**Kick-off: three-jaw pneumatic long-stroke gripper**

Our robot-cell customers handle turned rings and housings in mixed batches. They change grippers whenever the diameter changes, and lose production time. We need one air-driven gripper that centres a wide range of diameters.

**Performance**
- Three jaws, centring together, 30 mm of stroke each, up to 150 mm/s.
- 330 N shutting force a jaw at 6 bar, at the finger mounting face. Supply 2 to 8 bar.
- Workpiece 4.5 kg; fingers up to 200 mm long and 1.9 kg each.
- Each jaw withstands 330 N radially or 400 N sideways at the end of a 200 mm finger, or a 2,000 N pull along the gripper's axis.
- End positions repeat within 0.02 mm.

**Limits**
- 260 mm diameter with the jaws anywhere in their stroke; 80 mm from finger face to mounting face.
- 3.9 kg without fingers, because the robots are near their payload limit.
- At least 18 mm clear through the centre, for a probe or ejector.

**Interfaces**
- Robot adapter: three M6 screws on a 122 mm circle, with 10 mm centring sleeves.
- Existing fingers: four M5 screws a jaw, 16 mm apart radially and 22 mm across, centred 68 mm from the axis when shut; two 8 mm sleeves 16 mm apart.
- Air through M5 side fittings or through the adapter. Dusty cells also need a purge connection.
- Two 4 mm round magnetic switches.

**Environment:** 5 to 90 °C, IP40.

**Business:** 300 a year. Works cost should stay below €1,500, including assembly, with no large tooling spend. Processes and suppliers are open.

## Design

**What the long finger does to a short gripper**

Grip force alone is modest. The hard case is 330 N at the end of a 200 mm finger. With the guides about 27 mm behind the finger face, that is 330 × 227 = 75 N m on each jaw. The guides need length, and must keep it when the jaw is out. Stroke, guide length and air cylinder all compete for the same 130 mm of radius, and the height is limited to 80 mm.

**No wedge in the middle**

A central piston with a wedge is the usual way to move three jaws together. At 45° it needs 30 mm of axial travel for 30 mm of stroke. Travel, a 7 mm piston and two 5 mm covers take 47 mm. A 30 mm ramp with 10 mm still engaged brings the stack to 87 mm, which is too tall. A ramp with more stroke per travel would be lower, but needs more piston force.

So each jaw gets its own piston, lying radially. A fixed cylinder behind the jaw would add about 48 mm of radius (30 stroke, 7 piston, 11 wall), and a body of 230 mm would become 326 mm. Instead the jaw is the cylinder. It slides over a piston that stands still on a rod from a central hub, so cylinder and guide share one length. The hub surrounds a tube with a 20 mm bore, which keeps the centre clear.

**An oval piston for the force**

The bore is an oval of 42 × 22 mm, or 820 mm². The 10 mm rod leaves 742 mm² for shutting. At 6 bar that gives 742 × 0.6 = 445 N against the 330 N needed, so 115 N is left for seals and guides. Opening has 492 N.

A round bore of the same area would be 32.3 mm across. It would add 10.3 mm to the 72.5 mm height and break the limit.

The piston meets the end cap when shut and the jaw's inner wall when open. A nut clamps it against the rod's shoulder, so neither stop has end play. Piston and rod have 0.3 mm of play all round in the jaw. The guides carry the side loads, and only the seals touch.

The end caps are of hard-anodised 7075. At 8 bar the 2 mm floor of a cap's hollow, 17 mm wide, sees at most 0.75 × 0.8 × 17² / 2² = 43 MPa. The shut stop's 594 N goes to four M3 heads with 1 mm of cap under each, which is about 9 MPa in shear. The screws' preload loads the same 1 mm harder, so their tightening torque has to be worked out for it.

**Three ribs a side**

Each jaw has three trapezoidal ribs on each side, 53.5 mm long. At full stroke they end 109 mm from the centre and the channel ends at 109.9 mm, so no guide length is lost.

Over 52 mm of full rib, 75 N m gives a peak of 6 × 75,000 / 52² = 166 N/mm. Shared by six ribs, each with 2.8 mm of flank, that is about 10 MPa. The 2,000 N pull acts 16 mm off the ribs' middle and gives about 6.5 MPa. The sideways load gives about 4 MPa from roll.

The jaws are case-hardened 16MnCr5, ground on the ribs and in the cylinder. They run greased in a hard-anodised 7075 housing. The housing comes to about 1.3 kg; in steel it would be about 3.6 kg, nearly the whole mass allowance.

**Keeping the jaws in step**

Three racks on a ring gear could also leave the centre open. Their backlash would appear in the centring unless each set were matched, and at 300 a year the gears would be special parts. The cost aim favours a catalogue toothed belt, which is tensioned and has no backlash.

A 20 mm wide AT3 belt, 630 mm long, stands on edge as a three-pointed star. It runs round a 36-tooth pulley in each arm and over a back roller between arms. Its strands lie parallel to the jaws, and a driver on each jaw clamps one strand.

In normal use the belt carries only the difference between jaws. The worst case is one jaw blocked while two open at 8 bar: 2 × 820 × 0.8 = 1,312 N, or an estimated 1,180 N after friction. The cords are allowed 1,270 N.

A pulley takes twice the belt pull, 2,360 N. Two 6902 bearings carry it on about 4,500 N of static rating. A roller turns the belt through 60° and takes 1,180 N on two 6802. The pulley axle sees 2,360 × 10.5 mm, which is 75 MPa on its 15 mm journal. Anodised 7075 yields at over five times that, even at 90 °C, so it is enough with the notch at the shoulder.

The drivers are of 7075 too. If one 5.5 mm post took all 1,180 N at the belt's middle, 10.8 mm up, it would see 260 MPa, and the clamp's wedge adds 94. That makes 354 MPa, against roughly 410 at which 7075 yields at 90 °C. The post's foot is drawn as a sharp corner; it needs a radius, and its fatigue has to be worked out. Normalised C45 yields at about 340 and is nearly three times as heavy.

The rollers are of 6061. At 90 °C their seats grow 0.019 mm more than the 24 mm bearing rings, so a seat 0.012 mm under size, enough in steel, would let go. They are bored 0.04 mm under size, like those in the pulleys, and all bearings have C3 play.

**Air without moving hoses**

Ports A and B lead through drillings in the housing's floor to two ring channels in the hub. From there each rod carries both supplies: A through a tube of 2.5 mm bore, B through the gap round it. A opens the jaws and B shuts them. No air line has to flex.

At 150 mm/s three jaws draw 3 × 820 × 150 = 369 cm³/s. Through the shared 3 mm passage that is 52 m/s.

The same drillings come out in the mounting face for supply through the adapter. Plugs shut whichever pair is unused. A third M5 port purges the belt room. Two jaws carry magnets for switches in slots beside the port flank.

**Making 300 a year**

A casting tool would be spread over few housings, and the guides would still need milling. The housing, base plate, jaws, caps, pistons, drivers and clamps are therefore milled from stock. All guide flanks in the housing are cut in one clamping, so the three channels agree with each other.

Hub, rods, tubes, nuts, axles, rollers and spacers are turned, and the hub's outer faces are then milled. Pulleys are cut from toothed bar. The cover and rod flanges are laser cut. Belt, bearings, seals, plugs, dowels, magnets and screws are bought.

**Assembly and setting the belt**

1. Plug the drillings, and fit the pulley axles and the hub with its three rods.
2. Slide in each jaw from its arm's tip. Fit piston, nut and end cap from outside. A 0.25 mm shim sleeve centres the piston while its nut is tightened.
3. From the mounting side fit drivers, wheels, slack belt and clamps, then the base plate.
4. Shut the jaws on a gauge in the centre. Turn the three eccentric roller axles through the base plate to set centre and tension together, and lock them.
5. Fit the cover and side plugs.

For service, the belt is reached by removing the base plate, and a piston seal by removing one end cap, nut and piston.

**Check against the brief**

- **Stroke:** met, 30 mm between solid stops.
- **330 N a jaw at the finger face:** to be tested; the piston gives 445 N before friction.
- **150 mm/s:** to be tested. The stops have no cushion, so heavy fingers need throttled air, and the test must show that the aluminium end caps last.
- **Workpiece and fingers:** missed at 2 bar, otherwise to be tested. With 0.1 guide friction, a 200 mm finger cuts the grip to about 190 N a jaw before seal friction. At 0.15 on the workpiece, three jaws hold 86 N against 44 N of weight, which limits robot acceleration. At 2 bar they hold 86 × 2/6 = 29 N, and the workpiece falls. The fingers must carry it on ledges instead of by friction, which means reworking existing fingers and trays that leave room under the part; the permitted acceleration has to be worked out for the lowest pressure.
- **Jaw loads:** to be tested. The guides see only about 10 MPa, but the rest of the load path and wear need a test.
- **0.02 mm repeatability:** to be tested.
- **Diameter:** met, 231.4 mm over the open jaws, of 260 allowed.
- **Height:** met, 72.5 mm of 80.
- **Mass:** not shown, an estimated 3.84 kg against 3.9; the steel jaws are 1.2 kg of it. The first gripper must be weighed, and its housing lightened if it is over. Drivers, end caps, rollers and cover are of aluminium. In steel they would add 0.14, 0.08, 0.09 and 0.06 kg, and the sum would be 4.2 kg, 8% over.
- **Clear centre:** met, 20 mm for the 18 needed.
- **Adapter, finger and air connections, including purge:** met. The mounting face has holes for three M6 on a 122 mm circle, with seats for 10 mm sleeves; each jaw has four M5 threads at 16 × 22 mm, centred at 68 mm, and seats for two 8 mm sleeves 16 mm apart; A, B and purge have M5 side ports.
- **Switches:** slots and magnets are provided; switching to be tested.
- **2 to 8 bar:** missed at 2 bar for the full workpiece held by friction, otherwise to be tested. The belt has only 7% in hand in the blocked-jaw case at 8 bar, and that relies on friction. Without it the pull is 1,312 N, over the cords' 1,270, so the belt needs stronger cords unless measured friction confirms the 1,180 N.
- **5 to 90 °C:** to be tested. The belt is specified in a heat-resistant compound, but its supplier must still confirm the rating at 90 °C.
- **IP40:** to be tested. Gaps round the jaws are 0.8 mm at most, but the channels have no wipers, and the adapter must cover the base plate's three 10 mm access holes.
- **€1,500:** not costed; part prices and assembly time must be added up before release. Stock machining, the catalogue belt and the absence of casting tools serve it.
- **300 a year:** suited to the chosen processes.

The grip has no spring and depends on air. An external check valve must hold the pressure in an emergency stop.

**Open points**

The model below doesn't have these changes yet, and they hold up the release:
- Finger ledges, because a part could fall.
- A radius at the foot of the drivers' posts, because a sharp corner could crack there.

design.py (build123d, millimetres) builds the pieces and their assembly, and ends with product, the parts list, where each made piece names the folder of its shop programs. Its other words: bodies: what moves as one, the first standing still; joins: how the copies of a body hold; joints: a tree, each at 0 in the pose drawn; stops: copies that meet at the end of a range; couples: gears, screws, belts and cables; order: each copy with the way it comes from, and how far; show: about six seconds of the product at work; stands: false if it is held, hung or bolted down; mounted: what a wall, door or bench holds; yearly: how many are made in a year; spec: the ratings, loads, sizes and flows of such a product; drives: what moves each axis; tools: tool points with their payload; tolerances: datums, sizes and fits that matter, by piece. Part 1 of 2:

FILE: design.py
"""Three-jaw pneumatic long-stroke gripper, 30 mm a jaw.

Each base jaw is a cylinder that slides over a standing oval piston; a toothed belt keeps the three in step.
Arm pieces are drawn for an arm along +x, and features of a flank for a flank that faces +x."""
from math import cos, degrees, pi, radians, sin, sqrt, tan

from build123d import *


# ---- Outline and levels; z runs from the finger pads up to the mounting face
OUTER_D, HEIGHT, STROKE, FINGER = 229.5, 72.5, 30, 200
ARMS, FLANKS, PORT_FLANK = (90, 210, 330), (270, 30, 150), 270
TIP_HALF, ARM_HALF, FLANK_R, BEVEL_ANGLE = 33, 45, 100, 30
TIP = sqrt((OUTER_D / 2) ** 2 - TIP_HALF ** 2)
FLAT = TIP * cos(radians(60)) + TIP_HALF * sin(radians(60))
FLANK_CENTRE = (ARM_HALF + FLANK_R) / sin(radians(60))
FLANK = FLANK_CENTRE - FLANK_R
PLATE_T, COVER_T = 7, 1.5
FACE, FLOOR, SEAM = 10.5, 40.5, HEIGHT - PLATE_T
BEVEL = ARM_HALF - TIP_HALF
CREASE = FACE + BEVEL / tan(radians(BEVEL_ANGLE))
ROOM = 47  # the belt's side of the middle floor
BORE_D = 20
LEAD, DRILL_POINT, REAM_SHORT = 0.3, 140, 0.6
SEAL_LEAD, SEAL_SLOPE = 0.4, 30  # where a ring enters a bore: radial size, degrees to the axis
PITCH = {2.5: 0.45, 3: 0.5, 4: 0.7, 5: 0.8}
CLEAR = {2.5: 2.9, 3: 3.4, 4: 4.5, 6: 6.6}
SINK = {3: 6.9}  # ISO 10642 heads, 0.1 below the face
HEAD_ROOM = {2.5: 5, 3: 6, 4: 8}  # ISO 4762 heads
HEAD_SUNK = 0.1
SLIP, TIGHT = 0.04, 0.02  # off a spigot's diameter; off a hole that grips a dowel
CLOSE, FREE = 0.02, 0.4  # play of what locates closely; play of what must not locate

# ---- Guide channels: three trapezoidal ribs a side
CHANNEL_HALF, REBATE_HALF, WELL_R = 25, 26.5, 35.5
GUIDE_Z, GUIDE_PITCH, GUIDE_MOUTH, GUIDE_DEPTH, GUIDE_ANGLE = 26.8, 5.7, 4, 4.2, 15
GUIDE_LEVELS = [GUIDE_Z + k * GUIDE_PITCH for k in (-1, 0, 1)]
FLANK_PLAY, SIDE_PLAY = 0.02, 0.2  # the hard coat leaves 0.01 a flank, 0.04 sideways; each jaw is ground to suit its channel

# ---- Mounting: three M6 screws and 10 mm centring sleeves; on the jaw face, seats for a pressure star
MOUNT_R, MOUNT_GROOVE = 61, 12
SLEEVE_D, SLEEVE_DEPTH = 10, 3
STAR_R, STAR_SEAT, STAR_BORE = 44, (14, 3), (12, 24)  # depths
STAR_LOCK_Z = 25.5

# ---- Slots for 4 mm round magnetic switches, beside the port flank: (arm, side)
SWITCH_SIDES = ((210, 1), (330, -1))
SWITCH_Y, SWITCH_Z, SWITCH_START, SWITCH_NECK, SWITCH_ENTRY = 29, 14, 27, 3, (4, 5.5)
SWITCH_BORE = (4.2, 48)  # drilled from the tip, with a plain cable slot further in
MAGNET, MAGNET_AT = (4, 2), (74, 15.5)  # a switch's nose passes the shut jaw's magnet by 12

# ---- Air: M5 ports A (opens), B (shuts) and S (purge); A and B also come out in the mounting face as M4
PORT_Z, PORT_Y, PURGE_Y, SPOT_D, SPOT_FLOOR = 55, 12.5, -29.5, 15, 67
PORT_THREAD, PORT_DEPTH, PURGE_THREAD, PURGE_DEPTH = 5.2, 8.5, 6.5, 11
PLUG_D, PLUG_HEAD, PLUG_THREAD = 8, 2.8, 3.8
AIR_D, RISER, FEED = 3, (59.5, 12), (24, 3.5)  # upright passages in the wall and above the hub
GALLERY_D, GALLERY_Z, GALLERY_PAST, GALLERY_PLUG_SUNK = 4, 43.5, 0.8, 1.2
GALLERY_WAY = (Vector(RISER) - Vector(FEED)).normalized()
GALLERY_LENGTH = 45.7  # from the flank to the feed hole
RING_SEAT = (6, 0.8)  # face seat of a 4 x 1 O-ring
DIRECT_THREAD, DIRECT_PLUG_SUNK = 5.5, 0.3

# ---- Base jaw, as it stands when shut
JAW_IN, JAW_OUT, JAW_FACE, JAW_BACK = 25.5, 83, 12.5, FLOOR - SIDE_PLAY
JAW_HALF = CHANNEL_HALF - SIDE_PLAY
RIB_TIP = CHANNEL_HALF + GUIDE_DEPTH - SIDE_PLAY
RIB_NECK = 26.2  # the ground flanks end in a relief at each rib's root
RIB_LEAD, RIB_SLOPE = 0.4, 30  # both ends of each rib are tapered
TONGUE_IN, TONGUE_HALF, TONGUE_Z = 15.5, 20, (12.8, 14)  # shuts the cover's notch when the jaw is out
PAD_IN, PAD_HALF, PAD_R = 52.5, 15.5, 3
PAD_X, PAD_PITCH, PAD_SEAT, PAD_THREAD = 68, (16, 22), (8, 2.5), 10  # M5, and seats for 8 mm centring sleeves
DIMPLE_D, DIMPLE_Z = 2.5, 5.5
CAP_T, CAP_SEAM, CAP_GAP, CAP_SCREWS, CAP_SUNK, CAP_THREAD = 4, 14.5, 0.1, (39.5, 19.5), 3, 6
CAP_SEAT = JAW_OUT - CAP_T

# ---- Cylinder: 820 mm2 to open and 742 to shut, so 492 and 445 N a jaw at 6 bar before friction
AXIS_Z, OVAL, JAW_WALL, PISTON_T = 27, (42, 22), 11, 7
BORE_FLOOR = JAW_IN + JAW_WALL
PISTON_IN = BORE_FLOOR + STROKE
PISTON_OUT = PISTON_IN + PISTON_T
SPIGOT, SPIGOT_PLAY, CAP_HOLLOW = CAP_SEAT - PISTON_OUT, 0.05, (36, 17, 7.5)
MOUTH_LEAD = 0.5
GLAND = {1: (0.8, 1.4), 1.5: (1.2, 2.1)}  # static O-ring's cord: depth and width of its groove
X_RING, X_GLAND = 2.62, (2.3, 3.2)  # the piston's four-lipped ring is squeezed 12% and doesn't roll
ROD_SEAL, ROD_SEAL_LIP, ROD_SEAL_AT, ROD_SEAL_ROOM = (14, 2.8), 0.2, 2, 3.2  # a U-cup, its lips toward the piston
# Only the seals touch piston and rod: 0.3 of play all round, against 0.15 for guide, hub and collar together
ROD_D, PISTON_PLAY, WALL_RECESS = 10, 0.3, (14, 4)
ROD_HOLE = ROD_D + 2 * PISTON_PLAY
FLOOR_RELIEF = 0.5  # lets B reach most of the piston when the jaw stands on its outer stop
ROD_NECK, ROD_RAMP = (9.4, 4.1), 15  # the ports lie in the neck; the ramp behind it opens the seal's lip
# The rod's thread runs out inside the nut's relief, so the piston's O-ring lies on a plain seat
ROD_END_D, ROD_PITCH, ROD_THREAD, ROD_NOSE = 8, 0.75, 6.9, (6.8, 1.5)  # the plain nose passes the tap's lead in the nut
# The cap nut (2 N m) clamps the piston on the rod's shoulder, so both stops are rigid; its floor stays clear of the rod's end.
# The piston has play on the rod: a 0.25 shim sleeve centres it in the oval while the nut is tightened
PISTON_HOLE, NUT_CLEAR = 8.2, 0.5
NUT_FLATS, NUT_T, NUT_CAP, NUT_NECK, NUT_RELIEF = 13, 6.5, 1.5, (10.1, 3.6), (8.3, 1.3)
PISTON_RING_SEAT = (ROD_END_D + 2 * GLAND[1.5][0], NUT_NECK[1] + GLAND[1.5][1])

# ---- Hub, centre tube and rods
HUB_FACE, HUB_CORNER, HUB_STEP, CROWN_FACE, CROWN_CORNER = 22, 32, 14.5, 15, 22
HUB_TOP, HUB_BORE = FACE + COVER_T, 26
HUB_PILOT, PILOT_H = (29, 2), 1.8  # the seat in the floor, and the hub's spigot in it; a dowel clocks the hub
HUB_SCREW_R, HUB_SCREW_SUNK, HUB_THREAD = 19, 3, 7.5  # three M3; the pistons' forces cancel in the hub, and its spigot takes the rest
HUB_DOWEL_R, HUB_SLOT = 26, (4.5, 4.3)  # the dowel stands in the floor; length and depth of its slot in the hub
COLLAR, COLLAR_SEAT, COLLAR_RING = (20, 2.6), 2.5, (18, 1.15)  # the collar stands proud, so that its flange clamps it
ROD_FOOT = HUB_FACE - COLLAR_SEAT
FLANGE_X = ROD_FOOT + COLLAR[1]
ROD_LENGTH = PISTON_OUT + NUT_T - NUT_CAP - NUT_CLEAR - ROD_FOOT
FLANGE, FLANGE_R, FLANGE_HOLE, FLANGE_SCREWS, FLANGE_THREAD = (32, 24, 3), 5, 11, (21, 14), 6
OPEN_Z, SHUT_Z = 28, 21  # ring channels of ports A and B round the centre tube
RING_CHANNEL = (22.6, 3.4)
UNDERCUT = (HUB_BORE + 2 * SEAL_LEAD, 3.2)  # the cross holes end in these, so that the tube's rings pass them untouched
TUBE_RINGS = [SHUT_Z + k * (OPEN_Z - SHUT_Z) / 2 for k in (-1, 1, 3)]
TUBE_END, END_PLAY, FLOAT = 71, 0.1, 0.3
ROD_BORE, ROD_PORT = (6.6, 45.7), (2.5, 63.9)
AIR_TUBE_D, AIR_TUBE_BORE, AIR_TUBE_SEAT, AIR_TUBE_FLOOR, AIR_TUBE_LAND = 5.5, 2.5, 5.6, 14.5, 1.1
AIR_TUBE_NOSE = (4, 3.7)  # bonded into the rod, short of its thread; the shoulder stops on the drill's cone
AIR_TUBE_SHOULDER = ROD_BORE[1] + (ROD_BORE[0] - AIR_TUBE_D) / 2 / tan(radians(DRILL_POINT / 2))
AIR_TUBE_LENGTH = ROD_FOOT + AIR_TUBE_SHOULDER + AIR_TUBE_NOSE[1] - AIR_TUBE_FLOOR - FLOAT
NOSE_SEAT = AIR_TUBE_SHOULDER + AIR_TUBE_NOSE[1] + END_PLAY

# ---- Cover
COVER_END, COVER_GAP, NOTCH_IN, NOTCH_HALF, NOTCH_R = 80.5, 0.3, 46.5, 19, 5
COVER_SCREW_R, COVER_HOLE, COVER_THREAD = 17, 4.7, 5.5  # hole and thread

# ---- Belt 20 AT3/630 on three 36-tooth pulleys and three eccentric rollers
BELT_PITCH, BELT_TEETH, BELT_W, BELT_BACK, BELT_LAND = 3, 210, 20, 0.6, 0.2
TOOTH_TIP, TOOTH_H, TOOTH_ANGLE = 1.5, 1.1, 25  # the AT3 tooth
TOOTH_ROOT = TOOTH_TIP + 2 * TOOTH_H * tan(radians(TOOTH_ANGLE))
PULLEY_TEETH, ROLLER_D = 36, 30
STRAND = PULLEY_TEETH * BELT_PITCH / (2 * pi)
BEND_R = ROLLER_D / 2 + BELT_BACK
ROLLER_R = (STRAND + BEND_R) / sin(radians(60))
STRAND_LENGTH = (BELT_TEETH * BELT_PITCH / 3 - pi * STRAND - pi * BEND_R / 3) / 2
PULLEY_X = ROLLER_R / 2 + STRAND_LENGTH
BEARING, PULLEY_BEARING = (15, 24, 5), (15, 28, 7)  # 6802 in the rollers, 6902 in the pulleys
SNUG = 0.04  # off each bearing's seat; the aluminium wheels still grip their rings at 90 C
WHEEL_W, WHEEL_LIFT, WHEEL_LIP, WHEEL_LEAD = 21, 0.5, 1, 0.5
SHOULDER_D, JOURNAL_D, SPACER_BORE = 17, BEARING[0] - 0.01, 15.2
WHEEL_Z = ROOM + WHEEL_LIFT
BELT_Z = WHEEL_Z + (WHEEL_W - BELT_W) / 2
INSERT_D, INSERT_T, INSERT_PLAY, INSERT_SCREW_R, INSERT_SUNK = 29, 3.4, 0.1, 11.5, 2.6
AXLE_TIP, TIP_PLAY = 10, 0.08  # the neck locates the axle; the tip leans on the base plate only under load
ECCENTRIC, ECCENTRIC_ANGLE = 1, 60  # as drawn, a roller can still go 0.5 into the belt or 1.5 out of it
AXLE_FOOT, AXLE_CUP, AXLE_SOCKET, AXLE_THREAD, KEY_HOLE = (7, 2), (8.2, 9.3), (8, 4.5), 9, 10

# ---- Belt room, base plate, driver and clamp
ROOM_HALF, ROOM_TIP, ROOM_FLANK_R, ROOM_CORNER = 34, 107.5, 98, 9
PLATE_RECESS = 4
BOSS_Z = WHEEL_Z + WHEEL_W + FLOAT - SEAM
RIM_IN, RIM_OUT, RIM_DOWEL, RIM_SUNK = (63, 21), (86, 39.5), (70, 40), 4.2
RIM_RELIEF, RIM_THREAD = 5, 14.5  # the thread begins below a plain bore, so each screw stretches over two diameters
DOWEL_SIDES = ((210, -1), (330, 1))
DOWEL, SMALL_DOWEL, RIM_DOWEL_SEAT, DOWEL_SLOT = (4, 10), (3, 8), 4, 5  # one hole and one slot locate the plate
DRIVER_IN, DRIVER_FOOT, DRIVER_HALF, DRIVER_OUT, DRIVER_WING, DRIVER_R = 23.5, 41, 18, 51, 24.5, 2
DRIVER_KNEE, DRIVER_NOSE, DRIVER_HOLLOW_R = 19, 17, 5  # the plate's two slants clear the roller's and the pulley's axle
DRIVER_Z = (JAW_BACK, 42.5, 47.2, 64, BELT_Z + BELT_W)  # foot, wing, seat, posts, anvil
DRIVER_X, DRIVER_SCREW_Y, DRIVER_SUNK, DRIVER_THREAD, DRIVER_DOWEL_Y = 31, 12.8, 3.8, 6, 5.8
# The clamp is a toothed wedge: its screw (0.9 N m) draws it down two posts, and it presses the belt on the anvil with 1,500 N
COMB_TEETH, BELT_PINCH, WHEEL_GAP, ANVIL_TOE = 9, 0.1, 0.4, 24.4
COMB_FACE, ANVIL_FACE = STRAND - BELT_LAND, STRAND + BELT_BACK - BELT_PINCH
COMB_GROOVES = [(DRIVER_IN + DRIVER_OUT) / 2 + BELT_PITCH * (k - (COMB_TEETH - 1) / 2) for k in range(COMB_TEETH)]
WEDGE_ANGLE, WEDGE_FOOT, POST_BACK, POST_GAP = 15, 7, -2.5, (29, 35.5)
KEY_BACK, KEY_PLAY = -0.5, 0.12  # the clamp's key fits the gap between the posts, and passes the belt's pull to them
CLAMP_SCREW, CLAMP_HOLE, CLAMP_SUNK = (38.5, 10.9), 5, 6
WINDOW_PLAY, WINDOW_FLOOR = 1, 42


def turned(angle, x, y=0):
    """A point of the arm or flank at that angle."""
    return x * cos(radians(angle)) - y * sin(radians(angle)), x * sin(radians(angle)) + y * cos(radians(angle))


def ring_of(angles, x, y=0):
    return [turned(a, x, side * y) for a in angles for side in ((1, -1) if y else (1,))]


def facing(angle, x, y, z):
    """The place of a hole that goes in toward the centre."""
    return Rot(0, 0, angle) * Pos(x, y, z) * Rot(90, 90, 0)


def from_above(z, points=((0, 0),)):
    return Locations(*[Pos(x, y, z) for x, y in points])


def from_below(z, points=((0, 0),)):
    return Locations(*[Pos(x, y, z) * Rot(180, 0, 0) for x, y in points])


def grid(pitch):
    return [(i * pitch[0] / 2, j * pitch[1] / 2) for i, j in ((1, 1), (-1, 1), (-1, -1), (1, -1))]


def gallery_mouth(side):
    way = Vector(*turned(PORT_FLANK, GALLERY_WAY.X, side * GALLERY_WAY.Y))
    feed = Vector(*turned(PORT_FLANK, FEED[0], side * FEED[1]), GALLERY_Z)
    return Plane(feed + way * GALLERY_LENGTH, z_dir=way).location


RIM_SCREWS = ring_of(FLANKS, *RIM_IN) + ring_of(ARMS, *RIM_OUT)
RIM_DOWELS = [turned(a, RIM_DOWEL[0], side * RIM_DOWEL[1]) for a, side in DOWEL_SIDES]
RISERS, FEEDS = ring_of([PORT_FLANK], *RISER), ring_of([PORT_FLANK], *FEED)
HUB_DOWEL = turned(FLANKS[1], HUB_DOWEL_R)
OFF_CENTRE = turned(ECCENTRIC_ANGLE, ECCENTRIC)
ROLLER_FEET = [turned(a, ROLLER_R + OFF_CENTRE[0], OFF_CENTRE[1]) for a in FLANKS]
INSERT_SCREWS = [turned(a, PULLEY_X + side * INSERT_SCREW_R) for a in ARMS for side in (1, -1)]
PAD_SEATS = [(PAD_X + side * PAD_PITCH[0] / 2, 0) for side in (1, -1)]
PAD_HOLES = [(PAD_X + x, y) for x, y in grid(PAD_PITCH)]
DRIVER_SCREWS, DRIVER_DOWELS = ring_of([0], DRIVER_X, DRIVER_SCREW_Y), ring_of([0], DRIVER_X, DRIVER_DOWEL_Y)
CROSS_HOLES = ((FEED[1], OPEN_Z), (-FEED[1], SHUT_Z))


def point_of(d):
    return d / 2 / tan(radians(DRILL_POINT / 2))


def run_of(rise, slope=SEAL_SLOPE):
    """The length of a lead-in of that size and angle."""
    return rise / tan(radians(slope))


def core_depth(d, depth):
    """How deep the tap drill goes under a thread of that depth."""
    return depth + 2 * PITCH[d]


class Bore(BasePartObject):
    """A stepped hole: (diameter, depth) from the mouth down, with a lead-in, ending flat or in the drill's point."""

    def __init__(self, *steps, lead=0, slope=45, point=False, above=0):
        r = steps[0][0] / 2
        outline, top = [(0, above), (r + lead, above)] + [(r + lead, 0)] * bool(above and lead), run_of(lead, slope)
        for k, (d, depth) in enumerate(steps):
            outline += [(d / 2, -top)] * bool(k or lead) + [(d / 2, -depth)]
            top = depth
        outline.append((0, -top - point * point_of(steps[-1][0])))
        section = Face(Wire.make_polygon([(x, 0, z) for x, z in outline]))
        super().__init__(Solid.revolve(section, 360, Axis.Z), mode=Mode.SUBTRACT)


def tapped(d, depth, core=None):
    """A blind thread, drawn at its major diameter, over its tap drill."""
    Bore((d, depth), (d - PITCH[d], core or core_depth(d, depth)), lead=LEAD, point=True)


def pilot_of(d):
    """The drill that goes before a reamer."""
    return round(d - 0.2, 1)


def reamed(d, depth):
    Bore((d, depth), (pilot_of(d), depth + REAM_SHORT), lead=LEAD, point=True)


def countersunk(d, depth):
    Bore((CLEAR[d], depth), lead=(SINK[d] - CLEAR[d]) / 2)


def counterbored(d, sunk, depth, lead=0):
    Bore((HEAD_ROOM[d], sunk), (CLEAR[d], depth), lead=lead)


def lathe(outline):
    """The half section of a round body about z, from its (diameter, z) outline."""
    with BuildSketch(Plane.XZ) as section:
        Polygon(*[(d / 2, z) for d, z in outline], align=None)
    return section.sketch


# ---------------------------------------------------------------- sketches
def hexagon(face, corner):
    """A triangle with its faces toward the arms and its corners cut off."""
    half = (corner - face * cos(radians(60))) / sin(radians(60))
    with BuildSketch() as shape:
        Polygon(*[turned(a, face, side * half) for a in ARMS for side in (-1, 1)], align=None)
    return shape.sketch


def outline():
    centre = FLANK_CENTRE * cos(radians(60))
    knee = (FLAT - ARM_HALF * sin(radians(60))) / cos(radians(60))
    return star_outline([(centre, ARM_HALF), (knee, ARM_HALF), (TIP, TIP_HALF)], FLANK_R)


def star_outline(side, flank_r):
    """Three arms, each with these corners on both sides, and a hollow arc from arm to arm."""
    with BuildSketch() as shape:
        with BuildLine():
            for a in ARMS:
                Polyline(*[turned(a, x, -y) for x, y in side], *[turned(a, x, y) for x, y in side[::-1]])
                RadiusArc(turned(a, *side[0]), turned(a + 120, side[0][0], -side[0][1]), flank_r)
        make_face()
    return shape.sketch


def belt_room():
    start = (ROOM_HALF + ROOM_FLANK_R) / tan(radians(60))
    with BuildSketch() as shape:
        add(star_outline([(start, ROOM_HALF), (ROOM_TIP, ROOM_HALF)], ROOM_FLANK_R))
        fillet(shape.vertices().sort_by_distance((0, 0, 0))[-6:], ROOM_CORNER)
    return shape.sketch


def well(half, tip, radius):
    """Three channels that meet in a round well."""
    with BuildSketch() as shape:
        Circle(radius)
        with PolarLocations(tip / 2, 3, ARMS[0]):
            Rectangle(tip, 2 * half)
    return shape.sketch


def rounded(corners, radius):
    with BuildSketch() as shape:
        Polygon(*corners, align=None)
        if radius:
            fillet(shape.vertices(), radius)
    return shape.sketch


def driver_foot(play=0, travel=0):
    inner, outer, half = DRIVER_IN - play, DRIVER_FOOT + play + travel, DRIVER_HALF + play
    return rounded([(inner, -half), (outer, -half), (outer, half), (inner, half)], DRIVER_R + play)


def driver_plate(play=0, travel=0):
    inner, foot, outer = DRIVER_IN - play, DRIVER_FOOT + play + travel, DRIVER_OUT + play + travel
    half, wing, slant = DRIVER_HALF + play, DRIVER_WING + play, DRIVER_OUT - DRIVER_FOOT
    knee, nose = DRIVER_KNEE + play * tan(radians(22.5)), DRIVER_NOSE - play * tan(radians(22.5))
    corners = [(inner, -half), (foot, -half), (foot, nose - slant), (outer, nose), (outer, wing), (inner + wing - knee, wing), (inner, knee)]
    with BuildSketch() as shape:
        Polygon(*corners, align=None)
        hollow = shape.vertices().sort_by_distance(corners[2])
        fillet(hollow[1:], DRIVER_R + play)
        fillet(shape.vertices().sort_by_distance(corners[2])[0], DRIVER_HOLLOW_R - play)
    return shape.sketch


def guide_half(y, play=0):
    """Half the height of a groove, or with play of a rib, at that distance from the arm's middle."""
    return GUIDE_MOUTH / 2 - (y - CHANNEL_HALF) * tan(radians(GUIDE_ANGLE)) - play / cos(radians(GUIDE_ANGLE))


def guide_section(root, tip, play=0, neck=None):
    flank = [(root, guide_half(neck or root, play)), *([(neck, guide_half(neck, play))] if neck else []), (tip, guide_half(tip, play))]
    return [(y, -half) for y, half in flank] + flank[::-1]


def guide_grooves():
    with BuildSketch() as shape:
        with Locations(*[(0, z) for z in GUIDE_LEVELS]):
            Polygon(*guide_section(CHANNEL_HALF - 1, CHANNEL_HALF + GUIDE_DEPTH), align=None)
        mirror(about=Plane.YZ)
    return shape.sketch


def socket(z, across):
    with BuildSketch(Plane.XY.offset(z)) as hole:
        RegularPolygon(across / 2, 6, major_radius=False)
    return hole.sketch


def oval(less=0, size=OVAL):
    with BuildSketch() as shape:
        SlotOverall(size[0] - 2 * less, size[1] - 2 * less)
    return shape.sketch


def pad_end(gap=0):
    """The part of the finger pad that overhangs the end cap, in y and z."""
    root, rise = PAD_HALF + PAD_R + gap, CAP_SEAM + gap - JAW_FACE
    return [(-root, -1), (root, -1), (root, JAW_FACE), (root - rise, JAW_FACE + rise), (rise - root, JAW_FACE + rise), (-root, JAW_FACE)]


def cap_outline():
    with BuildSketch() as shape:
        with Locations((0, (JAW_FACE + JAW_BACK) / 2 - AXIS_Z)):
            Rectangle(2 * JAW_HALF, JAW_BACK - JAW_FACE)
        Polygon(*[(y, z - AXIS_Z) for y, z in pad_end(CAP_GAP)], align=None, mode=Mode.SUBTRACT)
    return shape.sketch


def cover_outline():
    with BuildSketch() as shape:
        add(well(REBATE_HALF - COVER_GAP, COVER_END, WELL_R - COVER_GAP))
        with PolarLocations(COVER_END, 3, ARMS[0]):
            RectangleRounded(2 * (COVER_END - NOTCH_IN), 2 * NOTCH_HALF, NOTCH_R, mode=Mode.SUBTRACT)
    return shape.sketch


def ramp_at(z):
    """Where the wedge's slope lies across the arm at that height."""
    return WEDGE_FOOT - (z - BELT_Z) * tan(radians(WEDGE_ANGLE))


def anvil_outline():
    """Backs all nine teeth; its toe is hollowed for the roller."""
    with BuildSketch() as shape:
        add(driver_plate())
        with Locations((ANVIL_TOE, ANVIL_FACE)):
            Rectangle(DRIVER_OUT, DRIVER_WING, align=Align.MIN, mode=Mode.INTERSECT)
        with Locations(turned(60, ROLLER_R)):
            Circle(ROLLER_D / 2 + WHEEL_GAP, mode=Mode.SUBTRACT)
    return shape.sketch


def clamp_outline():
    """Its nose is hollowed for the pulley, which it nears when the jaw is out."""
    with BuildSketch() as shape:
        with Locations((DRIVER_IN, KEY_BACK)):
            Rectangle(DRIVER_OUT - DRIVER_IN, COMB_FACE - KEY_BACK, align=Align.MIN)
        with Locations((PULLEY_X - STROKE, 0)):
            Circle(COMB_FACE + WHEEL_GAP, mode=Mode.SUBTRACT)
    return shape.sketch


TOOTH_GAP = [(-TOOTH_H, -TOOTH_TIP / 2), (0, -TOOTH_ROOT / 2), (0, TOOTH_ROOT / 2), (-TOOTH_H, TOOTH_TIP / 2)]


def pulley_outline():
    """AT3 tooth gaps, the first along +x."""
    with BuildSketch() as shape:
        Circle(COMB_FACE)
        with PolarLocations(COMB_FACE, PULLEY_TEETH):
            Polygon(*TOOTH_GAP, align=None, mode=Mode.SUBTRACT)
    return shape.sketch


# ---------------------------------------------------------------- made pieces
def flank_bevel():
    """What the bevel takes off one flank: a cone between two planes."""
    with BuildPart() as cut:
        with BuildSketch(Plane.XZ.shift_origin((FLANK_CENTRE, 0, 0)).rotated((0, 0, -30))) as wedge:
            Polygon((-FLANK_R - BEVEL, FACE), (1 - FLANK_R, FACE), (1 - FLANK_R, CREASE + 1 / tan(radians(BEVEL_ANGLE))), align=None)
        revolve(wedge.sketch, Axis((FLANK_CENTRE, 0, 0), (0, 0, 1)), 60)
        for end in [f for f in cut.faces().filter_by(GeomType.PLANE) if abs(f.normal_at().Z) < 0.1]:
            extrude(end, TIP - FLANK_CENTRE / 2 + 1)
    return cut.part


def make_housing():
    with BuildPart() as housing:
        with BuildSketch(Plane.XY.offset(FACE)):
            add(outline())
        extrude(amount=SEAM - FACE)
        with PolarLocations(0, 3, PORT_FLANK):
            add(flank_bevel(), mode=Mode.SUBTRACT)
        # Channels, guide grooves and the cover's rebate
        for half, top in ((CHANNEL_HALF, FLOOR), (REBATE_HALF, HUB_TOP)):
            with BuildSketch(Plane.XY.offset(FACE)):
                add(well(half, TIP + 1, WELL_R))
            extrude(amount=top - FACE, mode=Mode.SUBTRACT)
        with BuildSketch(*[Plane.YZ.rotated((0, 0, a)) for a in ARMS]):
            add(guide_grooves())
        extrude(amount=TIP + 1, mode=Mode.SUBTRACT)
        # Belt room, and a window with a side pocket for each driver
        with BuildSketch(Plane.XY.offset(ROOM)):
            add(belt_room())
        extrude(amount=SEAM - ROOM, mode=Mode.SUBTRACT)
        for shape, bottom in ((driver_plate, WINDOW_FLOOR), (driver_foot, FLOOR)):
            with BuildSketch(Plane.XY.offset(bottom)):
                with PolarLocations(0, 3, ARMS[0]):
                    add(shape(WINDOW_PLAY, STROKE))
            extrude(amount=ROOM - bottom, mode=Mode.SUBTRACT)
        # Seats in the middle floor
        floor = ROOM - FLOOR
        with from_above(ROOM):
            Bore((HUB_BORE + FREE, floor), lead=SEAL_LEAD, slope=SEAL_SLOPE)
        with from_below(FLOOR):
            Bore(HUB_PILOT, lead=LEAD)
        with from_above(ROOM, ring_of(FLANKS, HUB_SCREW_R)):
            counterbored(3, HUB_SCREW_SUNK, floor)
        with from_above(ROOM, ROLLER_FEET):
            Bore(AXLE_FOOT, (4, AXLE_THREAD), (4 - PITCH[4], core_depth(4, AXLE_THREAD)), lead=LEAD, point=True)
        with from_below(FLOOR, ring_of(ARMS, PULLEY_X)):
            Bore((INSERT_D, INSERT_T), lead=LEAD)
        with from_below(FLOOR + INSERT_T, ring_of(ARMS, PULLEY_X)):
            Bore((SHOULDER_D, floor - INSERT_T), lead=LEAD)
        with from_above(ROOM, INSERT_SCREWS):
            Bore((2.5, floor - INSERT_T))
        with from_below(FLOOR, [HUB_DOWEL]):
            reamed(SMALL_DOWEL[0] - TIGHT, SMALL_DOWEL[1] / 2)
        # Rim
        with from_above(SEAM, RIM_SCREWS):
            Bore((CLEAR[4], RIM_RELIEF), (4, RIM_THREAD), (4 - PITCH[4], core_depth(4, RIM_THREAD)), lead=LEAD, point=True)
        with from_above(SEAM, RIM_DOWELS):
            reamed(DOWEL[0] - TIGHT, DOWEL[1] - RIM_DOWEL_SEAT)
        # Mounting screws lie in a groove of each flank
        with BuildSketch(Plane.XY.offset(FACE)):
            with PolarLocations(MOUNT_R + MOUNT_GROOVE, 3, PORT_FLANK):
                SlotCenterToCenter(2 * MOUNT_GROOVE, MOUNT_GROOVE)
        extrude(amount=FLOOR - FACE, mode=Mode.SUBTRACT)
        with from_above(SEAM, ring_of(FLANKS, MOUNT_R)):
            Bore((CLEAR[6], SEAM - FLOOR), lead=LEAD)
        with from_below(FLOOR, ring_of(FLANKS, MOUNT_R)):
            Bore((CLEAR[6], 1), lead=LEAD)
        with from_below(FACE, ring_of(FLANKS, STAR_R)):
            Bore(STAR_SEAT, STAR_BORE, lead=LEAD)
        with Locations(*[facing(a, MOUNT_R - MOUNT_GROOVE / 2, 0, STAR_LOCK_Z) for a in FLANKS]):
            Bore((4, MOUNT_R - MOUNT_GROOVE / 2 - STAR_R), lead=END_PLAY, above=1)
        # Switch slots
        for a, side in SWITCH_SIDES:
            with BuildSketch(Plane(facing(a, SWITCH_START, side * SWITCH_Y, FACE))):
                SlotCenterToCenter(2 * (SWITCH_Z - FACE), SWITCH_NECK, rotation=90)
            extrude(amount=TIP, mode=Mode.SUBTRACT)
            with from_below(FACE, [turned(a, SWITCH_START, side * SWITCH_Y)]):
                Bore(SWITCH_ENTRY)
            with Locations(facing(a, TIP, side * SWITCH_Y, SWITCH_Z)):
                Bore(SWITCH_BORE, point=True, above=1)
        # Air: port, riser, gallery in the floor, feed hole above the hub
        for y, *depths in ((PORT_Y, PORT_THREAD, PORT_DEPTH), (-PORT_Y, PORT_THREAD, PORT_DEPTH), (PURGE_Y, PURGE_THREAD, PURGE_DEPTH)):
            with Locations(facing(PORT_FLANK, FLAT, y, PORT_Z)):
                Bore((SPOT_D, FLAT - SPOT_FLOOR))
            with Locations(facing(PORT_FLANK, SPOT_FLOOR, y, PORT_Z)):
                tapped(5, *depths)
        with from_above(SEAM, RISERS):
            Bore(RING_SEAT, (AIR_D, SEAM - GALLERY_Z), point=True)
        with Locations(gallery_mouth(1), gallery_mouth(-1)):
            Bore((GALLERY_D, GALLERY_LENGTH + GALLERY_PAST), point=True, above=1)
        with from_below(FLOOR, FEEDS):
            Bore((AIR_D, GALLERY_Z - FLOOR), point=True)
    return housing.part


def dowel_slot():
    """It points at the other dowel."""
    with BuildSketch() as shape:
        with Locations(RIM_DOWELS[1]):
            SlotOverall(DOWEL_SLOT, DOWEL[0] + CLOSE)
    return shape.sketch


def make_base_plate():
    with BuildPart() as plate:
        with BuildSketch():
            add(outline())
        extrude(amount=PLATE_T)
        with BuildSketch():
            add(belt_room())
        extrude(amount=PLATE_RECESS, mode=Mode.SUBTRACT)
        # A boss stands over the upper inner ring of each wheel
        with BuildSketch(Plane.XY.offset(BOSS_Z)):
            with Locations(*ring_of(ARMS, PULLEY_X), *ring_of(FLANKS, ROLLER_R)):
                Circle(SHOULDER_D / 2)
        extrude(amount=PLATE_RECESS - BOSS_Z)
        with from_below(PLATE_RECESS):
            Bore((HUB_BORE + FREE, TUBE_END - SEAM - PLATE_RECESS), (BORE_D, PLATE_T), lead=LEAD)
        with from_below(BOSS_Z, ring_of(ARMS, PULLEY_X)):
            Bore((AXLE_TIP, PLATE_T), lead=LEAD)
        with from_above(PLATE_T, ROLLER_FEET):
            Bore((KEY_HOLE, PLATE_T), lead=LEAD)
        with from_below(0, RIM_DOWELS[:1]):
            reamed(DOWEL[0] + CLOSE, RIM_DOWEL_SEAT + LEAD)
        with BuildSketch():
            add(dowel_slot())
        extrude(amount=RIM_DOWEL_SEAT + LEAD, mode=Mode.SUBTRACT)
        chamfer(plate.faces().sort_by(Axis.Z)[0].inner_wires().sort_by_distance((*RIM_DOWELS[1], 0))[0].edges(), LEAD)
        with from_above(PLATE_T, RIM_SCREWS):
            counterbored(4, RIM_SUNK, PLATE_T, LEAD)
        with from_above(PLATE_T, ring_of(FLANKS, MOUNT_R)):
            Bore((SLEEVE_D, SLEEVE_DEPTH), (CLEAR[6], PLATE_T), lead=LEAD)
        with from_above(PLATE_T, RISERS):
            Bore((4, DIRECT_THREAD), (4 - PITCH[4], PLATE_T), lead=LEAD)
    return plate.part


def make_cover():
    with BuildPart() as cover:
        with BuildSketch():
            add(cover_outline())
            Circle(BORE_D / 2, mode=Mode.SUBTRACT)
        extrude(amount=COVER_T)
        with from_below(0, ring_of(FLANKS, COVER_SCREW_R)):
            Bore((COVER_HOLE, COVER_T), lead=(SINK[3] - COVER_HOLE) / 2)
    return cover.part


def rib():
    """One guide rib about z = 0. Its tapered ends find the groove, and don't scrape it when the jaw tips."""
    run = run_of(RIB_LEAD, RIB_SLOPE)
    with BuildPart() as bar:
        for x, less in ((JAW_IN, RIB_LEAD), (JAW_IN + run, 0), (CAP_SEAT - run, 0), (CAP_SEAT, RIB_LEAD)):
            with BuildSketch(Plane.YZ.offset(x)):
                Polygon(*guide_section(JAW_HALF, RIB_TIP - less, FLANK_PLAY + less, RIB_NECK), align=None)
        loft(ruled=True)
    return bar.part


def make_base_jaw():
    with BuildPart() as jaw:
        with BuildSketch(Plane.YZ.offset(JAW_IN)):
            with Locations((0, JAW_FACE)):
                Rectangle(2 * JAW_HALF, JAW_BACK - JAW_FACE, align=(Align.CENTER, Align.MIN))
        extrude(amount=JAW_OUT + 2 * PAD_R - JAW_IN)
        with Locations(*[Pos(0, 0, z) * Rot(turn, 0, 0) for z in GUIDE_LEVELS for turn in (0, 180)]):
            add(rib())
        # Finger pad, blended into the shoulders
        with BuildSketch() as pad:
            with Locations((PAD_IN, 0)):
                Rectangle(JAW_OUT + 2 * PAD_R - PAD_IN, 2 * PAD_HALF, align=(Align.MIN, Align.CENTER))
            fillet(pad.vertices().group_by(Axis.X)[0], PAD_R)
        extrude(amount=JAW_FACE)
        root = jaw.edges().filter_by_position(Axis.Z, JAW_FACE, JAW_FACE).filter_by_position(Axis.Y, -PAD_HALF - 0.1, PAD_HALF + 0.1)
        fillet(root.filter_by_position(Axis.X, PAD_IN - 0.1, JAW_OUT), PAD_R)
        split(bisect_by=Plane.YZ.offset(JAW_OUT), keep=Keep.BOTTOM)
        with Locations((TONGUE_IN, 0, TONGUE_Z[0])):
            Box(JAW_IN - TONGUE_IN, 2 * TONGUE_HALF, TONGUE_Z[1] - TONGUE_Z[0], align=(Align.MIN, Align.CENTER, Align.MIN))
        # Cap seat and oval cylinder
        with BuildSketch(Plane.YZ.offset(CAP_SEAT)):
            Rectangle(3 * RIB_TIP, 3 * JAW_BACK)
            Polygon(*pad_end(), align=None, mode=Mode.SUBTRACT)
        extrude(amount=CAP_T, mode=Mode.SUBTRACT)
        with BuildSketch(Plane(facing(0, CAP_SEAT, 0, AXIS_Z))):
            add(oval())
        extrude(amount=BORE_FLOOR - CAP_SEAT, mode=Mode.SUBTRACT)
        for x, less in ((CAP_SEAT, -MOUTH_LEAD), (CAP_SEAT - run_of(MOUTH_LEAD), 0)):
            with BuildSketch(Plane(facing(0, x, 0, AXIS_Z))):
                add(oval(less))
        loft(ruled=True, mode=Mode.SUBTRACT)
        with BuildSketch(Plane(facing(0, BORE_FLOOR, 0, AXIS_Z))):
            add(oval(size=CAP_HOLLOW))
        extrude(amount=-FLOOR_RELIEF, mode=Mode.SUBTRACT)
        with Locations(*[facing(0, CAP_SEAT, y, AXIS_Z + z) for y, z in grid(CAP_SCREWS)]):
            tapped(3, CAP_THREAD)
        # Rod passage with its seal groove
        with Locations(facing(0, BORE_FLOOR, 0, AXIS_Z)):
            Bore(WALL_RECESS, (ROD_HOLE, JAW_WALL))
        with Locations(facing(180, -JAW_IN, 0, AXIS_Z)):
            Bore((ROD_HOLE, 1), lead=MOUTH_LEAD)
        with Locations(facing(180, -JAW_IN - ROD_SEAL_AT, 0, AXIS_Z)):
            Bore((ROD_SEAL[0], ROD_SEAL_ROOM))
        # Finger fixing, driver fixing, magnet pockets
        with from_below(0, PAD_HOLES):
            tapped(5, PAD_THREAD)
        with from_below(0, PAD_SEATS):
            Bore(PAD_SEAT, (5, PAD_THREAD), (5 - PITCH[5], core_depth(5, PAD_THREAD)), lead=LEAD, point=True)
        with from_above(JAW_BACK, DRIVER_SCREWS):
            tapped(4, DRIVER_THREAD)
        with from_above(JAW_BACK, DRIVER_DOWELS):
            reamed(DOWEL[0] + CLOSE, DOWEL[1] / 2 + LEAD)
        with Locations(*[facing(side * 90, JAW_HALF, -side * MAGNET_AT[0], MAGNET_AT[1]) for side in (1, -1)]):
            Bore((MAGNET[0] + 0.1, MAGNET[1] + 0.1))
        with Locations(facing(90, PAD_HALF, -PAD_X, DIMPLE_Z)):
            Cone(0, DIMPLE_D / 2, DIMPLE_D / 2, align=(Align.CENTER, Align.CENTER, Align.MAX), mode=Mode.SUBTRACT)
    return jaw.part


def make_end_cap():
    """The plate stands on z = 0, and its spigot reaches down."""
    depth, width = GLAND[1.5]
    with BuildPart() as cap:
        with BuildSketch():
            add(oval(SPIGOT_PLAY))
        extrude(amount=-SPIGOT)
        chamfer(cap.edges().group_by(Axis.Z)[0], LEAD)
        with BuildSketch(Plane.XY.offset(-SPIGOT / 2)):
            add(oval(-1))
            add(oval(depth), mode=Mode.SUBTRACT)
        extrude(amount=width / 2, both=True, mode=Mode.SUBTRACT)
        with BuildSketch():
            add(cap_outline())
        extrude(amount=CAP_T)
        with BuildSketch(Plane.XY.offset(-SPIGOT)):
            add(oval(size=CAP_HOLLOW))
        extrude(amount=CAP_HOLLOW[2], mode=Mode.SUBTRACT)
        with from_above(CAP_T, grid(CAP_SCREWS)):
            counterbored(3, CAP_SUNK, CAP_T)
    return cap.part


def hub_bore():
    """From the spigot's end down: lead-in, an undercut with two ramps at each ring channel, and the lands between."""
    wide, half, run = UNDERCUT[0], UNDERCUT[1] / 2, run_of(SEAL_LEAD)
    undercuts = [(d, z + off) for z in (OPEN_Z, SHUT_Z) for d, off in ((HUB_BORE, half + run), (wide, half), (wide, -half), (HUB_BORE, -half - run))]
    return [(wide, FLOOR + PILOT_H), (HUB_BORE, FLOOR + PILOT_H - run), *undercuts, (HUB_BORE, HUB_TOP)]


def hub_slot():
    """It points at the spigot, so the dowel only clocks the hub."""
    with BuildSketch() as shape:
        with Locations(HUB_DOWEL):
            SlotOverall(HUB_SLOT[0], SMALL_DOWEL[0] + SLIP, rotation=FLANKS[1])
    return shape.sketch


def make_hub():
    with BuildPart() as hub:
        with BuildSketch(Plane.XY.offset(HUB_STEP)):
            add(hexagon(HUB_FACE, HUB_CORNER))
        extrude(amount=FLOOR - HUB_STEP)
        with BuildSketch(Plane.XY.offset(HUB_TOP)):
            add(hexagon(CROWN_FACE, CROWN_CORNER))
        extrude(amount=HUB_STEP - HUB_TOP)
        with BuildSketch(Plane.XY.offset(FLOOR)):
            Circle((HUB_PILOT[0] - CLOSE) / 2)
        extrude(amount=PILOT_H)
        chamfer(hub.edges().group_by(Axis.Z)[-1], LEAD)
        revolve(lathe([(0, FLOOR + PILOT_H), *hub_bore(), (0, HUB_TOP)]), Axis.Z, mode=Mode.SUBTRACT)
        with from_above(FLOOR, ring_of(FLANKS, HUB_SCREW_R)):
            tapped(3, HUB_THREAD)
        with BuildSketch(Plane.XY.offset(FLOOR)):
            add(hub_slot())
        extrude(amount=-HUB_SLOT[1], mode=Mode.SUBTRACT)
        foot = hub.faces().filter_by(Axis.Z).filter_by_position(Axis.Z, FLOOR, FLOOR)[0]
        chamfer(foot.inner_wires().sort_by_distance((*HUB_DOWEL, FLOOR))[0].edges(), LEAD)
        with from_below(HUB_TOP, ring_of(FLANKS, COVER_SCREW_R)):
            Bore((3, COVER_THREAD), (3 - PITCH[3], core_depth(3, COVER_THREAD)), lead=MOUTH_LEAD + END_PLAY, point=True)
        # Each face takes a rod: collar, O-ring, air tube, and a hole to each ring channel
        with Locations(*[facing(a, HUB_FACE, 0, AXIS_Z) for a in ARMS]):
            Bore((COLLAR[0], COLLAR_SEAT), (COLLAR_RING[0], COLLAR_SEAT + COLLAR_RING[1]), lead=LEAD)
            with Locations((0, 0, -COLLAR_SEAT - COLLAR_RING[1])):
                Bore((AIR_TUBE_SEAT, ROD_FOOT - COLLAR_RING[1] - AIR_TUBE_FLOOR), lead=SEAL_LEAD, slope=SEAL_SLOPE)
            with GridLocations(*FLANGE_SCREWS, 2, 2):
                tapped(3, FLANGE_THREAD)
        with Locations(*[facing(a, ROD_FOOT, 0, z) for a in ARMS for z in (OPEN_Z, SHUT_Z)]):
            Bore((AIR_D, ROD_FOOT - BORE_D / 2))
        # A and B go down from the floor and cross to their ring channels
        for y, z in CROSS_HOLES:
            with from_above(FLOOR, [turned(PORT_FLANK, FEED[0], y)]):
                Bore(RING_SEAT, (AIR_D, FLOOR - z + 1), point=True)
            with Locations(facing(PORT_FLANK, HUB_CORNER, y, z)):
                Bore((AIR_D, HUB_CORNER - BORE_D / 2))
    return hub.part


TUBE_LENGTH = TUBE_END - HUB_TOP - FLOAT
TUBE_GROOVES = sorted([(z - HUB_TOP - END_PLAY, HUB_BORE - 2 * GLAND[1.5][0], GLAND[1.5][1]) for z in TUBE_RINGS]
                      + [(z - HUB_TOP - END_PLAY, *RING_CHANNEL) for z in (SHUT_Z, OPEN_Z)])
AIR_TUBE_GROOVE = (AIR_TUBE_LAND + GLAND[1][1] / 2, AIR_TUBE_SEAT - 2 * GLAND[1][0], GLAND[1][1])


def grooved_tube(outer, inner, length, grooves, lead):
    with BuildPart() as tube:
        Cylinder(outer / 2, length, align=(Align.CENTER, Align.CENTER, Align.MIN))
        chamfer(tube.edges().filter_by(GeomType.CIRCLE), lead)
        for z, root, width in grooves:
            with BuildSketch(Plane.XY.offset(z)):
                Circle(outer)
                Circle(root / 2, mode=Mode.SUBTRACT)
            extrude(amount=width / 2, both=True, mode=Mode.SUBTRACT)
        with from_above(length):
            Bore((inner, length))
    return tube.part


def make_centre_tube():
    return grooved_tube(HUB_BORE - SLIP, BORE_D, TUBE_LENGTH, TUBE_GROOVES, MOUTH_LEAD)


def air_tube_nose():
    nose, shoulder = AIR_TUBE_NOSE[0] - SLIP, AIR_TUBE_LENGTH - AIR_TUBE_NOSE[1]
    return [(AIR_TUBE_D, shoulder), (nose, shoulder), (nose, AIR_TUBE_LENGTH - LEAD), (nose - 2 * LEAD, AIR_TUBE_LENGTH)]


def make_air_tube():
    """Carries A through the rod; B flows round it."""
    with BuildPart() as tube:
        add(grooved_tube(AIR_TUBE_D, AIR_TUBE_BORE, AIR_TUBE_LENGTH, [AIR_TUBE_GROOVE], LEAD))
        revolve(lathe([*air_tube_nose(), (AIR_TUBE_D, AIR_TUBE_LENGTH)]), Axis.Z, mode=Mode.SUBTRACT)
    return tube.part


def rod_outline(stock=0):
    """With stock, as it is before grinding."""
    collar, rod, end, shoulder = COLLAR[0] - SLIP, ROD_D + stock, ROD_END_D - SLIP, PISTON_IN - ROD_FOOT
    (neck, neck_length), (nose, nose_length) = ROD_NECK, ROD_NOSE
    ramp = [(rod, shoulder - neck_length - run_of((rod - neck) / 2, ROD_RAMP)), (neck, shoulder - neck_length)]
    tip = [(end, ROD_LENGTH - nose_length - (end - nose) / 2), (nose, ROD_LENGTH - nose_length), (nose, ROD_LENGTH)]
    return [(collar - 2 * LEAD, 0), (collar, LEAD), (collar, COLLAR[1]), (rod, COLLAR[1]), *ramp, (neck, shoulder), (end, shoulder), *tip]


def make_piston_rod():
    with BuildPart() as rod:
        revolve(lathe([(0, 0), *rod_outline(), (0, ROD_LENGTH)]), Axis.Z)
        with from_below(0):
            Bore(ROD_BORE, lead=LEAD, point=True)
            reamed(AIR_TUBE_NOSE[0], NOSE_SEAT)
            Bore((AIR_TUBE_BORE, ROD_LENGTH))
        with Locations(facing(0, ROD_D, 0, ROD_PORT[1] - ROD_FOOT)):
            Bore((ROD_PORT[0], 2 * ROD_D))
    return rod.part


def flange_outline():
    return rounded(grid(FLANGE), FLANGE_R)


def make_rod_flange():
    with BuildPart() as flange:
        with BuildSketch():
            add(flange_outline())
            Circle(FLANGE_HOLE / 2, mode=Mode.SUBTRACT)
        extrude(amount=FLANGE[2])
        with from_above(FLANGE[2], grid(FLANGE_SCREWS)):
            countersunk(3, FLANGE[2])
    return flange.part


def make_piston():
    depth, width = X_GLAND
    with BuildPart() as piston:
        with BuildSketch():
            add(oval(PISTON_PLAY))
        extrude(amount=PISTON_T)
        chamfer(piston.faces().filter_by(Axis.Z).edges(), LEAD)
        with BuildSketch(Plane.XY.offset(PISTON_T / 2)):
            add(oval(-1))
            add(oval(depth), mode=Mode.SUBTRACT)
        extrude(amount=width / 2, both=True, mode=Mode.SUBTRACT)
        with from_above(PISTON_T):
            Bore(PISTON_RING_SEAT, (PISTON_HOLE, PISTON_T), lead=SEAL_LEAD, slope=SEAL_SLOPE)
    return piston.part


NUT_DEPTH = NUT_NECK[1] + NUT_T - NUT_CAP
NUT_THREAD = NUT_DEPTH - 1.6 * ROD_PITCH


def nut_neck():
    neck, length = NUT_NECK
    return [(neck - 2 * LEAD, -length), (neck, LEAD - length), (neck, 0)]


def make_piston_nut():
    """A cap nut, drilled for air. Its head clamps the piston on the rod; its neck shuts the O-ring's seat."""
    with BuildPart() as nut:
        with BuildSketch():
            RegularPolygon(NUT_FLATS / 2, 6, major_radius=False)
        extrude(amount=NUT_T)
        revolve(lathe([(0, -NUT_NECK[1]), *nut_neck(), (0, 0)]), Axis.Z)
        with from_below(-NUT_NECK[1]):
            Bore(NUT_RELIEF, (ROD_END_D, NUT_THREAD), (ROD_END_D - ROD_PITCH, NUT_DEPTH), (AIR_D, NUT_DEPTH + NUT_CAP))
    return nut.part

def make_belt_driver():
    foot, wing, seat, posts, top = DRIVER_Z
    with BuildPart() as driver:
        for shape, start, end in ((driver_foot(), foot, wing), (driver_plate(), wing, seat), (anvil_outline(), seat, top)):
            with BuildSketch(Plane.XY.offset(start)):
                add(shape)
            extrude(amount=end - start)
        # Two posts carry the slope for the clamp
        for start, end in ((DRIVER_IN, POST_GAP[0]), (POST_GAP[1], DRIVER_FOOT)):
            with BuildSketch(Plane.YZ.offset(start)):
                Polygon((POST_BACK, seat), (ramp_at(seat), seat), (ramp_at(posts), posts), (POST_BACK, posts), align=None)
            extrude(amount=end - start)
        with from_above(seat, DRIVER_SCREWS):
            counterbored(4, DRIVER_SUNK, seat - foot)
        with from_above(seat, [CLAMP_SCREW]):
            Bore((4, seat - foot), lead=LEAD)
        with from_below(foot, DRIVER_DOWELS):
            reamed(DOWEL[0] - TIGHT, DOWEL[1] / 2)
    return driver.part


KEY = (POST_GAP[0] + KEY_PLAY / 2, POST_GAP[1] - KEY_PLAY / 2)


def make_belt_clamp():
    with BuildPart() as clamp:
        with BuildSketch():
            add(clamp_outline())
            with Locations(*[Pos(x, COMB_FACE) * Rot(0, 0, 90) for x in COMB_GROOVES]):
                Polygon(*TOOTH_GAP, align=None, mode=Mode.SUBTRACT)
        extrude(amount=BELT_W)
        # The slope, on both sides of the key
        for start, end in ((DRIVER_IN, KEY[0]), (KEY[1], DRIVER_OUT)):
            with BuildSketch(Plane.YZ.offset(start)):
                Polygon((KEY_BACK, 0), (WEDGE_FOOT, 0), (ramp_at(BELT_Z + BELT_W), BELT_W), (KEY_BACK, BELT_W), align=None)
            extrude(amount=end - start, mode=Mode.SUBTRACT)
        with from_above(BELT_W, [CLAMP_SCREW]):
            Bore((HEAD_ROOM[4], CLAMP_SUNK), (CLAMP_HOLE, BELT_W))
    return clamp.part


def wheel_bore(bearing):
    """A seat for the bearing, and the waist behind it."""
    return (bearing[1] - SNUG, bearing[2]), (bearing[1] - 2 * WHEEL_LIP, WHEEL_W)


def wheel_blank(d, bearing):
    """Its chamfers lead the belt on."""
    with BuildPart() as blank:
        Cylinder(d / 2, WHEEL_W, align=(Align.CENTER, Align.CENTER, Align.MIN))
        chamfer(blank.edges().filter_by(GeomType.CIRCLE), WHEEL_LEAD)
        with Locations(Pos(0, 0, WHEEL_W), Rot(180, 0, 0)):
            Bore(*wheel_bore(bearing), lead=LEAD)
    return blank.part


def make_pulley():
    with BuildPart() as pulley:
        add(wheel_blank(2 * COMB_FACE, PULLEY_BEARING))
        with BuildSketch():
            with PolarLocations(COMB_FACE, PULLEY_TEETH):
                Polygon(*TOOTH_GAP, align=None)
        extrude(amount=WHEEL_W, mode=Mode.SUBTRACT)
    return pulley.part


def make_roller():
    return wheel_blank(ROLLER_D, BEARING)


def make_bearing_spacer():
    """Stands between the inner rings of a roller's two bearings."""
    return grooved_tube(SHOULDER_D, SPACER_BORE, WHEEL_W - 2 * BEARING[2], [], END_PLAY)


def make_pulley_spacer():
    return grooved_tube(SHOULDER_D, SPACER_BORE, WHEEL_W - 2 * PULLEY_BEARING[2], [], END_PLAY)


def pulley_axle_outline():
    disc, neck, tip = INSERT_D - INSERT_PLAY, SHOULDER_D - CLOSE, AXLE_TIP - TIP_PLAY
    seat, top, end = WHEEL_Z - FLOOR, WHEEL_Z + WHEEL_W - FLOOR, HEIGHT - FLOAT - FLOOR
    return [(disc, 0), (disc, INSERT_T - LEAD), (disc - 2 * LEAD, INSERT_T), (neck, INSERT_T), (neck, seat), (JOURNAL_D, seat),
            (JOURNAL_D, top - MOUTH_LEAD), (JOURNAL_D - 2 * MOUTH_LEAD, top), (tip, top), (tip, end - MOUTH_LEAD), (tip - 2 * MOUTH_LEAD, end)]


def make_pulley_axle():
    """Its disc lies flush in the channel's floor."""
    with BuildPart() as axle:
        profile = pulley_axle_outline()
        revolve(lathe([(0, 0), *profile, (0, profile[-1][1])]), Axis.Z)
        with from_below(0, ring_of((0, 180), INSERT_SCREW_R)):
            counterbored(2.5, INSERT_SUNK, INSERT_T)
    return axle.part


AXLE_TOP = WHEEL_LIFT + WHEEL_W - END_PLAY
AXLE_FOOT_H = AXLE_FOOT[1] - 2 * END_PLAY


def roller_axle_outline():
    return [(SHOULDER_D, 0), (SHOULDER_D, WHEEL_LIFT), (JOURNAL_D, WHEEL_LIFT), (JOURNAL_D, AXLE_TOP - LEAD), (JOURNAL_D - 2 * LEAD, AXLE_TOP)]


def make_roller_axle():
    """A hexagon key turns it through the base plate, and swings the roller into the belt; its screw then clamps it to the floor."""
    with BuildPart() as axle:
        revolve(lathe([(0, 0), *roller_axle_outline(), (0, AXLE_TOP)]), Axis.Z)
        with BuildSketch():
            with Locations(OFF_CENTRE):
                Circle((AXLE_FOOT[0] - SLIP) / 2)
        extrude(amount=-AXLE_FOOT_H)
        chamfer(axle.edges().group_by(Axis.Z)[0], LEAD)
        with from_above(AXLE_TOP, [OFF_CENTRE]):
            Bore(AXLE_CUP, (CLEAR[4], AXLE_TOP + AXLE_FOOT_H), lead=LEAD)
            add(extrude(socket(0, AXLE_SOCKET[0]), -AXLE_SOCKET[1], mode=Mode.PRIVATE), mode=Mode.SUBTRACT)
    return axle.part


# ---------------------------------------------------------------- bought pieces
SOCKET = {3: 2, 4: 2, 5: 2.5}  # of countersunk screws, set screws and plugs
CAP_HEAD = {2.5: (4.5, 2), 3: (5.5, 2.5), 4: (7, 3)}  # head and socket
PULLEY_PHASE = degrees(((COMB_GROOVES[0] - PULLEY_X) % BELT_PITCH) / STRAND)


def make_cap_screw(d, length):
    """ISO 4762."""
    head, across = CAP_HEAD[d]
    with BuildPart() as screw:
        revolve(lathe([(0, -length), (0.78 * d, -length), (d, 0.11 * d - length), (d, 0), (head, 0), (head, 0.9 * d), (0.9 * head, d), (0, d)]), Axis.Z)
        extrude(socket(d, across), -0.55 * d, mode=Mode.SUBTRACT)
    return screw.part


def make_countersunk_screw(d, length):
    """ISO 10642."""
    head, tip = 2.24 * d, 0.1 * d
    with BuildPart() as screw:
        revolve(lathe([(0, -length), (d - 2 * tip, -length), (d, tip - length), (d, (d - head) / 2), (head, 0), (0, 0)]), Axis.Z)
        extrude(socket(0, SOCKET[d]), -0.44 * d, mode=Mode.SUBTRACT)
    return screw.part


def make_set_screw(d, length):
    """ISO 4026."""
    with BuildPart() as screw:
        revolve(lathe([(0, -length), (0.76 * d, -length), (d, 0.12 * d - length), (d, 0), (0, 0)]), Axis.Z)
        extrude(socket(0, SOCKET[d]), -0.4 * length, mode=Mode.SUBTRACT)
    return screw.part


def make_port_plug():
    with BuildPart() as plug:
        revolve(lathe([(0, -PLUG_THREAD), (4.2, -PLUG_THREAD), (5, 0.4 - PLUG_THREAD), (5, 0.8), (7.4, 0.8), (7.4, 0), (PLUG_D, 0),
                       (PLUG_D, PLUG_HEAD - 0.2), (PLUG_D - 0.4, PLUG_HEAD), (0, PLUG_HEAD)]), Axis.Z)
        extrude(socket(PLUG_HEAD, SOCKET[5]), -2.2, mode=Mode.SUBTRACT)
    return plug.part


def make_expander(d):
    """A sleeve as its drawn mandrel has spread it; it needs no shoulder in the drilling."""
    spread = d + 0.08
    with BuildPart() as plug:
        revolve(lathe([(0, -d), (d - 0.4, -d), (spread, 0.2 - d), (spread, 0), (0.7 * d, 0), (0.7 * d, -d / 2), (0, -d / 2)]), Axis.Z)
        with Locations((0, 0, -d / 2)):
            Cylinder(0.25 * d, 0.4 * d, align=(Align.CENTER, Align.CENTER, Align.MIN))
    return plug.part


def make_dowel(d, length):
    with BuildPart() as pin:
        Cylinder(d / 2, length, align=(Align.CENTER, Align.CENTER, Align.MIN))
        chamfer(pin.edges().filter_by(GeomType.CIRCLE), d / 10)
    return pin.part


def make_magnet():
    with BuildPart() as magnet:
        Cylinder(MAGNET[0] / 2, MAGNET[1], align=(Align.CENTER, Align.CENTER, Align.MIN))
        chamfer(magnet.edges().filter_by(GeomType.CIRCLE), 0.15)
    return magnet.part


def make_bearing_ring(bearing, outer):
    bore, outside, width = bearing
    race = bore + 0.33 * (outside - bore)
    with BuildPart() as ring:
        with BuildSketch():
            Circle((outside if outer else race - 0.1) / 2)
            Circle((race if outer else bore) / 2, mode=Mode.SUBTRACT)
        extrude(amount=width)
        chamfer(ring.edges().filter_by(GeomType.CIRCLE).filter_by(lambda e: round(2 * e.radius, 1) in (bore, outside)), LEAD)
    return ring.part


def make_o_ring(bore, cord):
    with BuildPart() as ring:
        Torus((bore + cord) / 2, cord / 2)
    return ring.part


def make_cap_seal():
    """An O-ring as it lies in the oval groove."""
    with BuildPart() as ring:
        path = oval(GLAND[1.5][0] / 2).wire()
        with BuildSketch(Plane(path @ 0, z_dir=path % 0)):
            Circle(1.5 / 2)
        sweep(path=path)
    return ring.part


def make_piston_seal():
    """An X-ring as it lies in the oval groove."""
    lip = 0.2 * X_RING
    with BuildPart() as ring:
        path = oval(X_GLAND[0] / 2).wire()
        with BuildSketch(Plane(path @ 0, x_dir=(0, 0, 1), z_dir=path % 0)):
            Rectangle(X_RING - lip, X_RING - lip)
            with GridLocations(X_RING - 2 * lip, X_RING - 2 * lip, 2, 2):
                Circle(lip)
        sweep(path=path)
    return ring.part


def make_rod_seal():
    """Its heel stands on z = 0."""
    outer, height = ROD_SEAL
    spread, middle = 2 * ROD_SEAL_LIP, (ROD_D + outer) / 2
    inner_lip = [(middle - 0.5, height / 2), (middle - 1.2, height), (ROD_D, height), (ROD_D - spread, 0.85 * height), (ROD_D + 0.2, 0)]
    with BuildPart() as seal:
        revolve(lathe([*inner_lip, *[(2 * middle - d, z) for d, z in inner_lip[::-1]]]), Axis.Z)
    return seal.part
